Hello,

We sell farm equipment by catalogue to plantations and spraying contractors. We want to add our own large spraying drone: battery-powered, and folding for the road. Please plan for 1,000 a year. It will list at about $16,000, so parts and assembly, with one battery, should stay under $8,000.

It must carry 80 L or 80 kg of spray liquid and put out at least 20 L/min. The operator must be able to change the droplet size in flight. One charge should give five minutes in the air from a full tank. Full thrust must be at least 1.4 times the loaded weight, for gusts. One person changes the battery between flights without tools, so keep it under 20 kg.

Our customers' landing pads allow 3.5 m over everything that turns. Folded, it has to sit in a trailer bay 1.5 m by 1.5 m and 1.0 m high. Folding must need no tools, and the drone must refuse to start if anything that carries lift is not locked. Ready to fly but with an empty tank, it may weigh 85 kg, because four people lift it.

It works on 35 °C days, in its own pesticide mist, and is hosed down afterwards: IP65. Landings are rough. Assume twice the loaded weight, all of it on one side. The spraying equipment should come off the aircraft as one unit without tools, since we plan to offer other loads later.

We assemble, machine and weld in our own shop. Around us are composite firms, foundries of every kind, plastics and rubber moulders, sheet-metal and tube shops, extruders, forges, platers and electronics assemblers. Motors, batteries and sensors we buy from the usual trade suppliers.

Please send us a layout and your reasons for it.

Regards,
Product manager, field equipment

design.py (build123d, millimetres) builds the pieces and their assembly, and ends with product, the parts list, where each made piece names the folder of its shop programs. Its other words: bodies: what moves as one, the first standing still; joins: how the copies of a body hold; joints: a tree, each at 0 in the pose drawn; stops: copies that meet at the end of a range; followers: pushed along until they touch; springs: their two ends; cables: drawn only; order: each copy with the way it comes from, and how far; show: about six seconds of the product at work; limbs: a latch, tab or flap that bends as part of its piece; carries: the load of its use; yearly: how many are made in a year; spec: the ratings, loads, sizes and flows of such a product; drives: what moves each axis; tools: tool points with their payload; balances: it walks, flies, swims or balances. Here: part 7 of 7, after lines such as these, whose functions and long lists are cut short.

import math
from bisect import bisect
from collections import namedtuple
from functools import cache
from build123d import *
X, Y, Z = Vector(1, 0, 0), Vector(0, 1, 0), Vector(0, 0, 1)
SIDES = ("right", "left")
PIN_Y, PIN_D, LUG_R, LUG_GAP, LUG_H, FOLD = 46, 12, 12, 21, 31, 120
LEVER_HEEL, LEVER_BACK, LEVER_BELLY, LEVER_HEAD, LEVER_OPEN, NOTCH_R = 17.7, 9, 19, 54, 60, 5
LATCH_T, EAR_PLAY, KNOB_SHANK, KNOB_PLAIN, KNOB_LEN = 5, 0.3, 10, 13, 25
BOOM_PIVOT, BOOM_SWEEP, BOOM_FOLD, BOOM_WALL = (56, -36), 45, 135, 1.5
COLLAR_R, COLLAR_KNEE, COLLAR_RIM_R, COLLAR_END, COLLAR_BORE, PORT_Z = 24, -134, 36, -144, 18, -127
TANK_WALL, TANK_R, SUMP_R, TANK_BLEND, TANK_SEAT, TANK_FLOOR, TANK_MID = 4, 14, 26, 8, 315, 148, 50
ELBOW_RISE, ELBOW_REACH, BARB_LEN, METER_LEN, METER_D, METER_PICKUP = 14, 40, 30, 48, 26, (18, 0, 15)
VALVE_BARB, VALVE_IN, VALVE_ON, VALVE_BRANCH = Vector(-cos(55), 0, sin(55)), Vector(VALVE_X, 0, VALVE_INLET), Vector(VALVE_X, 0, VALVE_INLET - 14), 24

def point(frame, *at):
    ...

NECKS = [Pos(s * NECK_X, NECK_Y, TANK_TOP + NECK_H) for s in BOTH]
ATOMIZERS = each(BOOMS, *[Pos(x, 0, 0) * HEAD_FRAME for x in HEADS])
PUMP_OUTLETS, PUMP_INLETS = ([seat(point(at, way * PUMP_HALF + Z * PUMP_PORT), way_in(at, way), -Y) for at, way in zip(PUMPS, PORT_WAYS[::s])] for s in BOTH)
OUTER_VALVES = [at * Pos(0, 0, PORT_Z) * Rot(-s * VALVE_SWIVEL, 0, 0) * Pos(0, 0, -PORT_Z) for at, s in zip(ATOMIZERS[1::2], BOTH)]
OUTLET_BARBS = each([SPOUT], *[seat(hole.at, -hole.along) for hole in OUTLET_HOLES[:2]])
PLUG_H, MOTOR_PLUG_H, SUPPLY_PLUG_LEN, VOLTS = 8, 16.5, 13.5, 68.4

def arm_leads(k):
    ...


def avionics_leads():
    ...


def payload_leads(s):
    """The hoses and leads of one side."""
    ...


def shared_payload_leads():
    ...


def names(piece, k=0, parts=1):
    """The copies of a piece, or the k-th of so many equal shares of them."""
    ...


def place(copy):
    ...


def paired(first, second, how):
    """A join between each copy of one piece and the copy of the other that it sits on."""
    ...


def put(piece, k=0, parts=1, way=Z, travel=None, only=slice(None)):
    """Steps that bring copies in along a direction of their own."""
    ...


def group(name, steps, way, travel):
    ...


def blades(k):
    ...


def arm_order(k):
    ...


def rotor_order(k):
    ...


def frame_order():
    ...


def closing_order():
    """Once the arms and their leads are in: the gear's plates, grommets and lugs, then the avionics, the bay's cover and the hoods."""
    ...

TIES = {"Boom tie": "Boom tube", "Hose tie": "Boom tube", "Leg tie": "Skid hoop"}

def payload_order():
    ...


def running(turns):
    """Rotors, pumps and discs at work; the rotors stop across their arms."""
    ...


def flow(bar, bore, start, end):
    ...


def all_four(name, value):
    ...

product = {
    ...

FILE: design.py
    "joins": [*paired("Stub tube", "Root block", "glue"), *paired("Stub tube", "Hinge fork", "glue"), *paired("Arm tube", "Hinge tongue", "glue"),
              *[[f"Root block-{k + 1}", beam_copy, "glue"] for k in range(4) for beam_copy in (f"Cross beam-{k // 2 + 1}", f"Side beam-{1 if k in (0, 3) else 2}")],
              *paired("Motor mount", "Arm tube", "clamp"), *paired("Way liner", "Hinge tongue", "glue"), *paired("Hinge grommet", "Hinge fork", "press"),
              *[[copy, f"Root block-{k}", "press"] for k, copy in enumerate(names("Root grommet") + names("Root ring"), 1)],
              *paired("Lever bush", "Latch lever", "press"), *paired("Post grommet", "Nose hood", "press"),
              *paired("Bay drain", "Bay tray", "press"), *paired("Seat pin", "Gear elbow", "press"),
              *paired("Hinge bush", "Hinge tongue", "press"), *paired("Catch pin", "Hinge tongue", "press"), *paired("Controller strap", "Arm tube", "clamp"),
              *paired("Stator", "Stator carrier", "glue"), *paired("Stator dowel", "Stator carrier", "press"), *paired("Magnet ring", "Rotor cap", "glue"),
              *paired("Motor shaft", "Rotor cap", "press"),
              *paired("Upper bearing outer", "Stator carrier", "press"),
              *[join for size in ("Lower", "Upper") for join in paired(f"{size} bearing inner", "Motor shaft", "press")],
              *paired("Circlip", "Motor shaft", "snap"), *paired("Motor guard", "Motor pod", "snap"), *paired("Lamp", "Motor pod", "glue"),
              *[[f"Blade bush-{2 * k + j + 1}", copy, "press"] for k in range(4) for j, copy in enumerate(blades(k))],
              *paired("Button nut", "Bay cover", "press"), *paired("Shelf standoff", "Nose shelf", "press"), *paired("Filler neck", "Tank", "weld"),
              *paired("Spout", "Tank", "weld"), *paired("Level boss", "Tank", "weld"),
              *paired("Cell pad", "Tank", "weld"), *paired("Tank insert", "Cell pad", "press"),
              *paired("Beam nut", "Side beam", "crimp"),  # rivet nuts are upset behind the wall
              *[[copy, f"{tube_name}-{1 if tie == 'Leg tie' else i + 1}", "tie"] for tie, tube_name in TIES.items() for i, copy in enumerate(names(tie))],
              *paired("Cap gasket", "Filler cap", "press"), *paired("Sieve", "Filler neck", "rests"), *paired("Socket seal", "Bay cover", "glue"),
              ["Hood gasket-1", "Nose plate-1", "glue"], ["Hood gasket-2", "Tail plate-1", "glue"], ["Bay gasket-1", "Cross beam-1", "glue"],  # self-adhesive foam
              ["Nose grommet-1", "Nose plate-1", "press"], ["Tail grommet-1", "Tail plate-1", "press"], ["Lens grommet-1", "Nose hood-1", "press"],
              *paired("Breather", "Tank", "press"),
              *paired("Duct grommet", "Side beam", "glue"), *paired("Shaft seal", "Pump casing", "press"), *paired("Tube plug", "Boom tube", "press"),
              *[[copy, "Crossbar-1" if place(copy).position.Y > 0 else "Crossbar-2", "clamp"] for copy in names("Bar strap")]],
    # Rails: the pack gives 68.4 V through its own fuse and main switch to the socket and the two bars: 350 A in loaded hover while spraying, and
    # 730 A at full throttle (830 A on a pack sagged to 60 V). The pack bears 600 A, and 1,000 A for 10 s; the socket 500 A, and 900 A for 10 s.
    # - Each motor: three 13 mm2 phase leads from its 200 A controller; the controller: 16 mm2 plus and minus from the bars (80 A in hover),
    #   and a signal lead from the hub board, with the drives' CAN bus and a PWM line of its own, which takes over if that bus fails.
    # - Each lamp and each latch sensor: 12 V from that arm's controller. An open latch blocks arming.
    # - Hub board: 68.4 V from the 5 A fuse at the plus bar. Two converters, each behind its own fuse, make 12 V 1 A; the flight controller takes both.
    #   Front radar and tail module have a fuse each on the second, and the vision computer one on 68.4 V. The drives' bus (250 kbit/s) joins only the
    #   flight controller and the four motor controllers; front and rear radar, vision computer and pack are on its second bus. Its third bus leaves
    #   through an isolated transceiver with its own fused converter, and serves the payload alone: a short there reaches nothing that flies the aircraft.
    # - Radio, in the tail module: commands and the stop go to the flight controller by a serial lead of their own, which passes no board and no bus.
    #   The video comes from the vision computer by an Ethernet pair in the tail's other lead.
    # - Antennas: coaxial leads to the flight controller. Vision camera: from the vision computer.
    # - Payload board: 68.4 V from the 60 A fuse by 6 mm2 leads (29 A at rated load, 51 A at peak), and the third bus, through the payload connector.
    #   Its controller sets two pumps (3.4 A, peak 9.1 A) and four atomizers (5.4 A, peak 8.1 A) by PWM; each has its own driver, 10 A fuse in a holder,
    #   10 A plug on the board and 12 A plug in the box's wall.
    #   It reads the flow meters' pulses, the level switch and the load cells, whose 12 V has a fuse of its own, and stops the pumps at the last litre.
    #   Terrain radar and multispectral camera, inside the box's lid, take 12 V and the third bus; no bus wire runs along a boom.
    # - There is no stop button on the aircraft: the radio's stop command cuts all drives, and the pack's switch isolates it.
    # Each pump displaces 19 L/min at 3,200 rpm; its flow meter trims it to 13 L/min, which leaves 30% for slip and wear. The two atomizers of its boom
    # take 0.17 N m each to throw that at 15,000 rpm.
    "cables": [*[lead for k in range(4) for lead in arm_leads(k)], *avionics_leads(), *payload_leads(1), *payload_leads(-1), *shared_payload_leads()],
    "order": [*payload_order(), *group("airframe", [*frame_order(), *[step for k in range(4) for step in arm_order(k)], *closing_order()], Z, 260),
              *put("Payload washer"), *put("Payload screw", travel=KNOB_LEN + 3), *[step for k in range(4) for step in rotor_order(k)],
              *put("Battery", travel=400), *put("Battery latch", travel=50), *put("Button spring", way=-Z), *put("Latch housing", travel=50),
              *put("Button screw")],  # the latch is set against the first pack's ledge
    "show": [{"move": running(4), "seconds": 3.5, "steady": True},
             {"move": {**all_four("blade {} 1", 90), **all_four("blade {} 2", -90), **all_four("safety pin {}", 60),
                       **{f"boom {side}": BOOM_FOLD for side in SIDES}}, "seconds": 1.2},
             {"move": all_four("lever {}", -LEVER_OPEN), "seconds": 0.3}, {"move": all_four("arm {}", 40), "seconds": 0.4},
             {"move": {**all_four("arm {}", 75), **all_four("lever {}", 0)}, "seconds": 0.5}, {"move": all_four("arm {}", FOLD), "seconds": 0.7}],
    "tools": [{"on": "Tank-1", "at": [0, TANK_MID, 380], "payload_kg": 80}],
    "carries": [{"on": ["Tank-1"], "newtons": 800}],
    "spec": {"grams": 72000,
             "volts": VOLTS, "watts": 24000, "ip": 65,
             "flows": [flow(0.04, 8, point(NECKS[0], 0, 0, -80), point(OUTLET_BARBS[0], 0, 0, BARB_LEN - 2)),
                       flow(2, 8, point(PUMP_INLETS[0], 0, 0, METER_LEN - 2), point(PUMP_OUTLETS[0], ELBOW_REACH - 2, 0, ELBOW_RISE)),
                       flow(0.5, 4, point(ATOMIZERS[0], VALVE_IN + VALVE_BARB * (BARB_LEN - 2)), point(ATOMIZERS[0], -7.5, 0, COLLAR_END + 4)),
                       flow(0.5, 4, point(OUTER_VALVES[0], VALVE_IN + Z * (BARB_LEN - 2)), point(ATOMIZERS[1], -7.5, 0, COLLAR_END + 4))]},
}
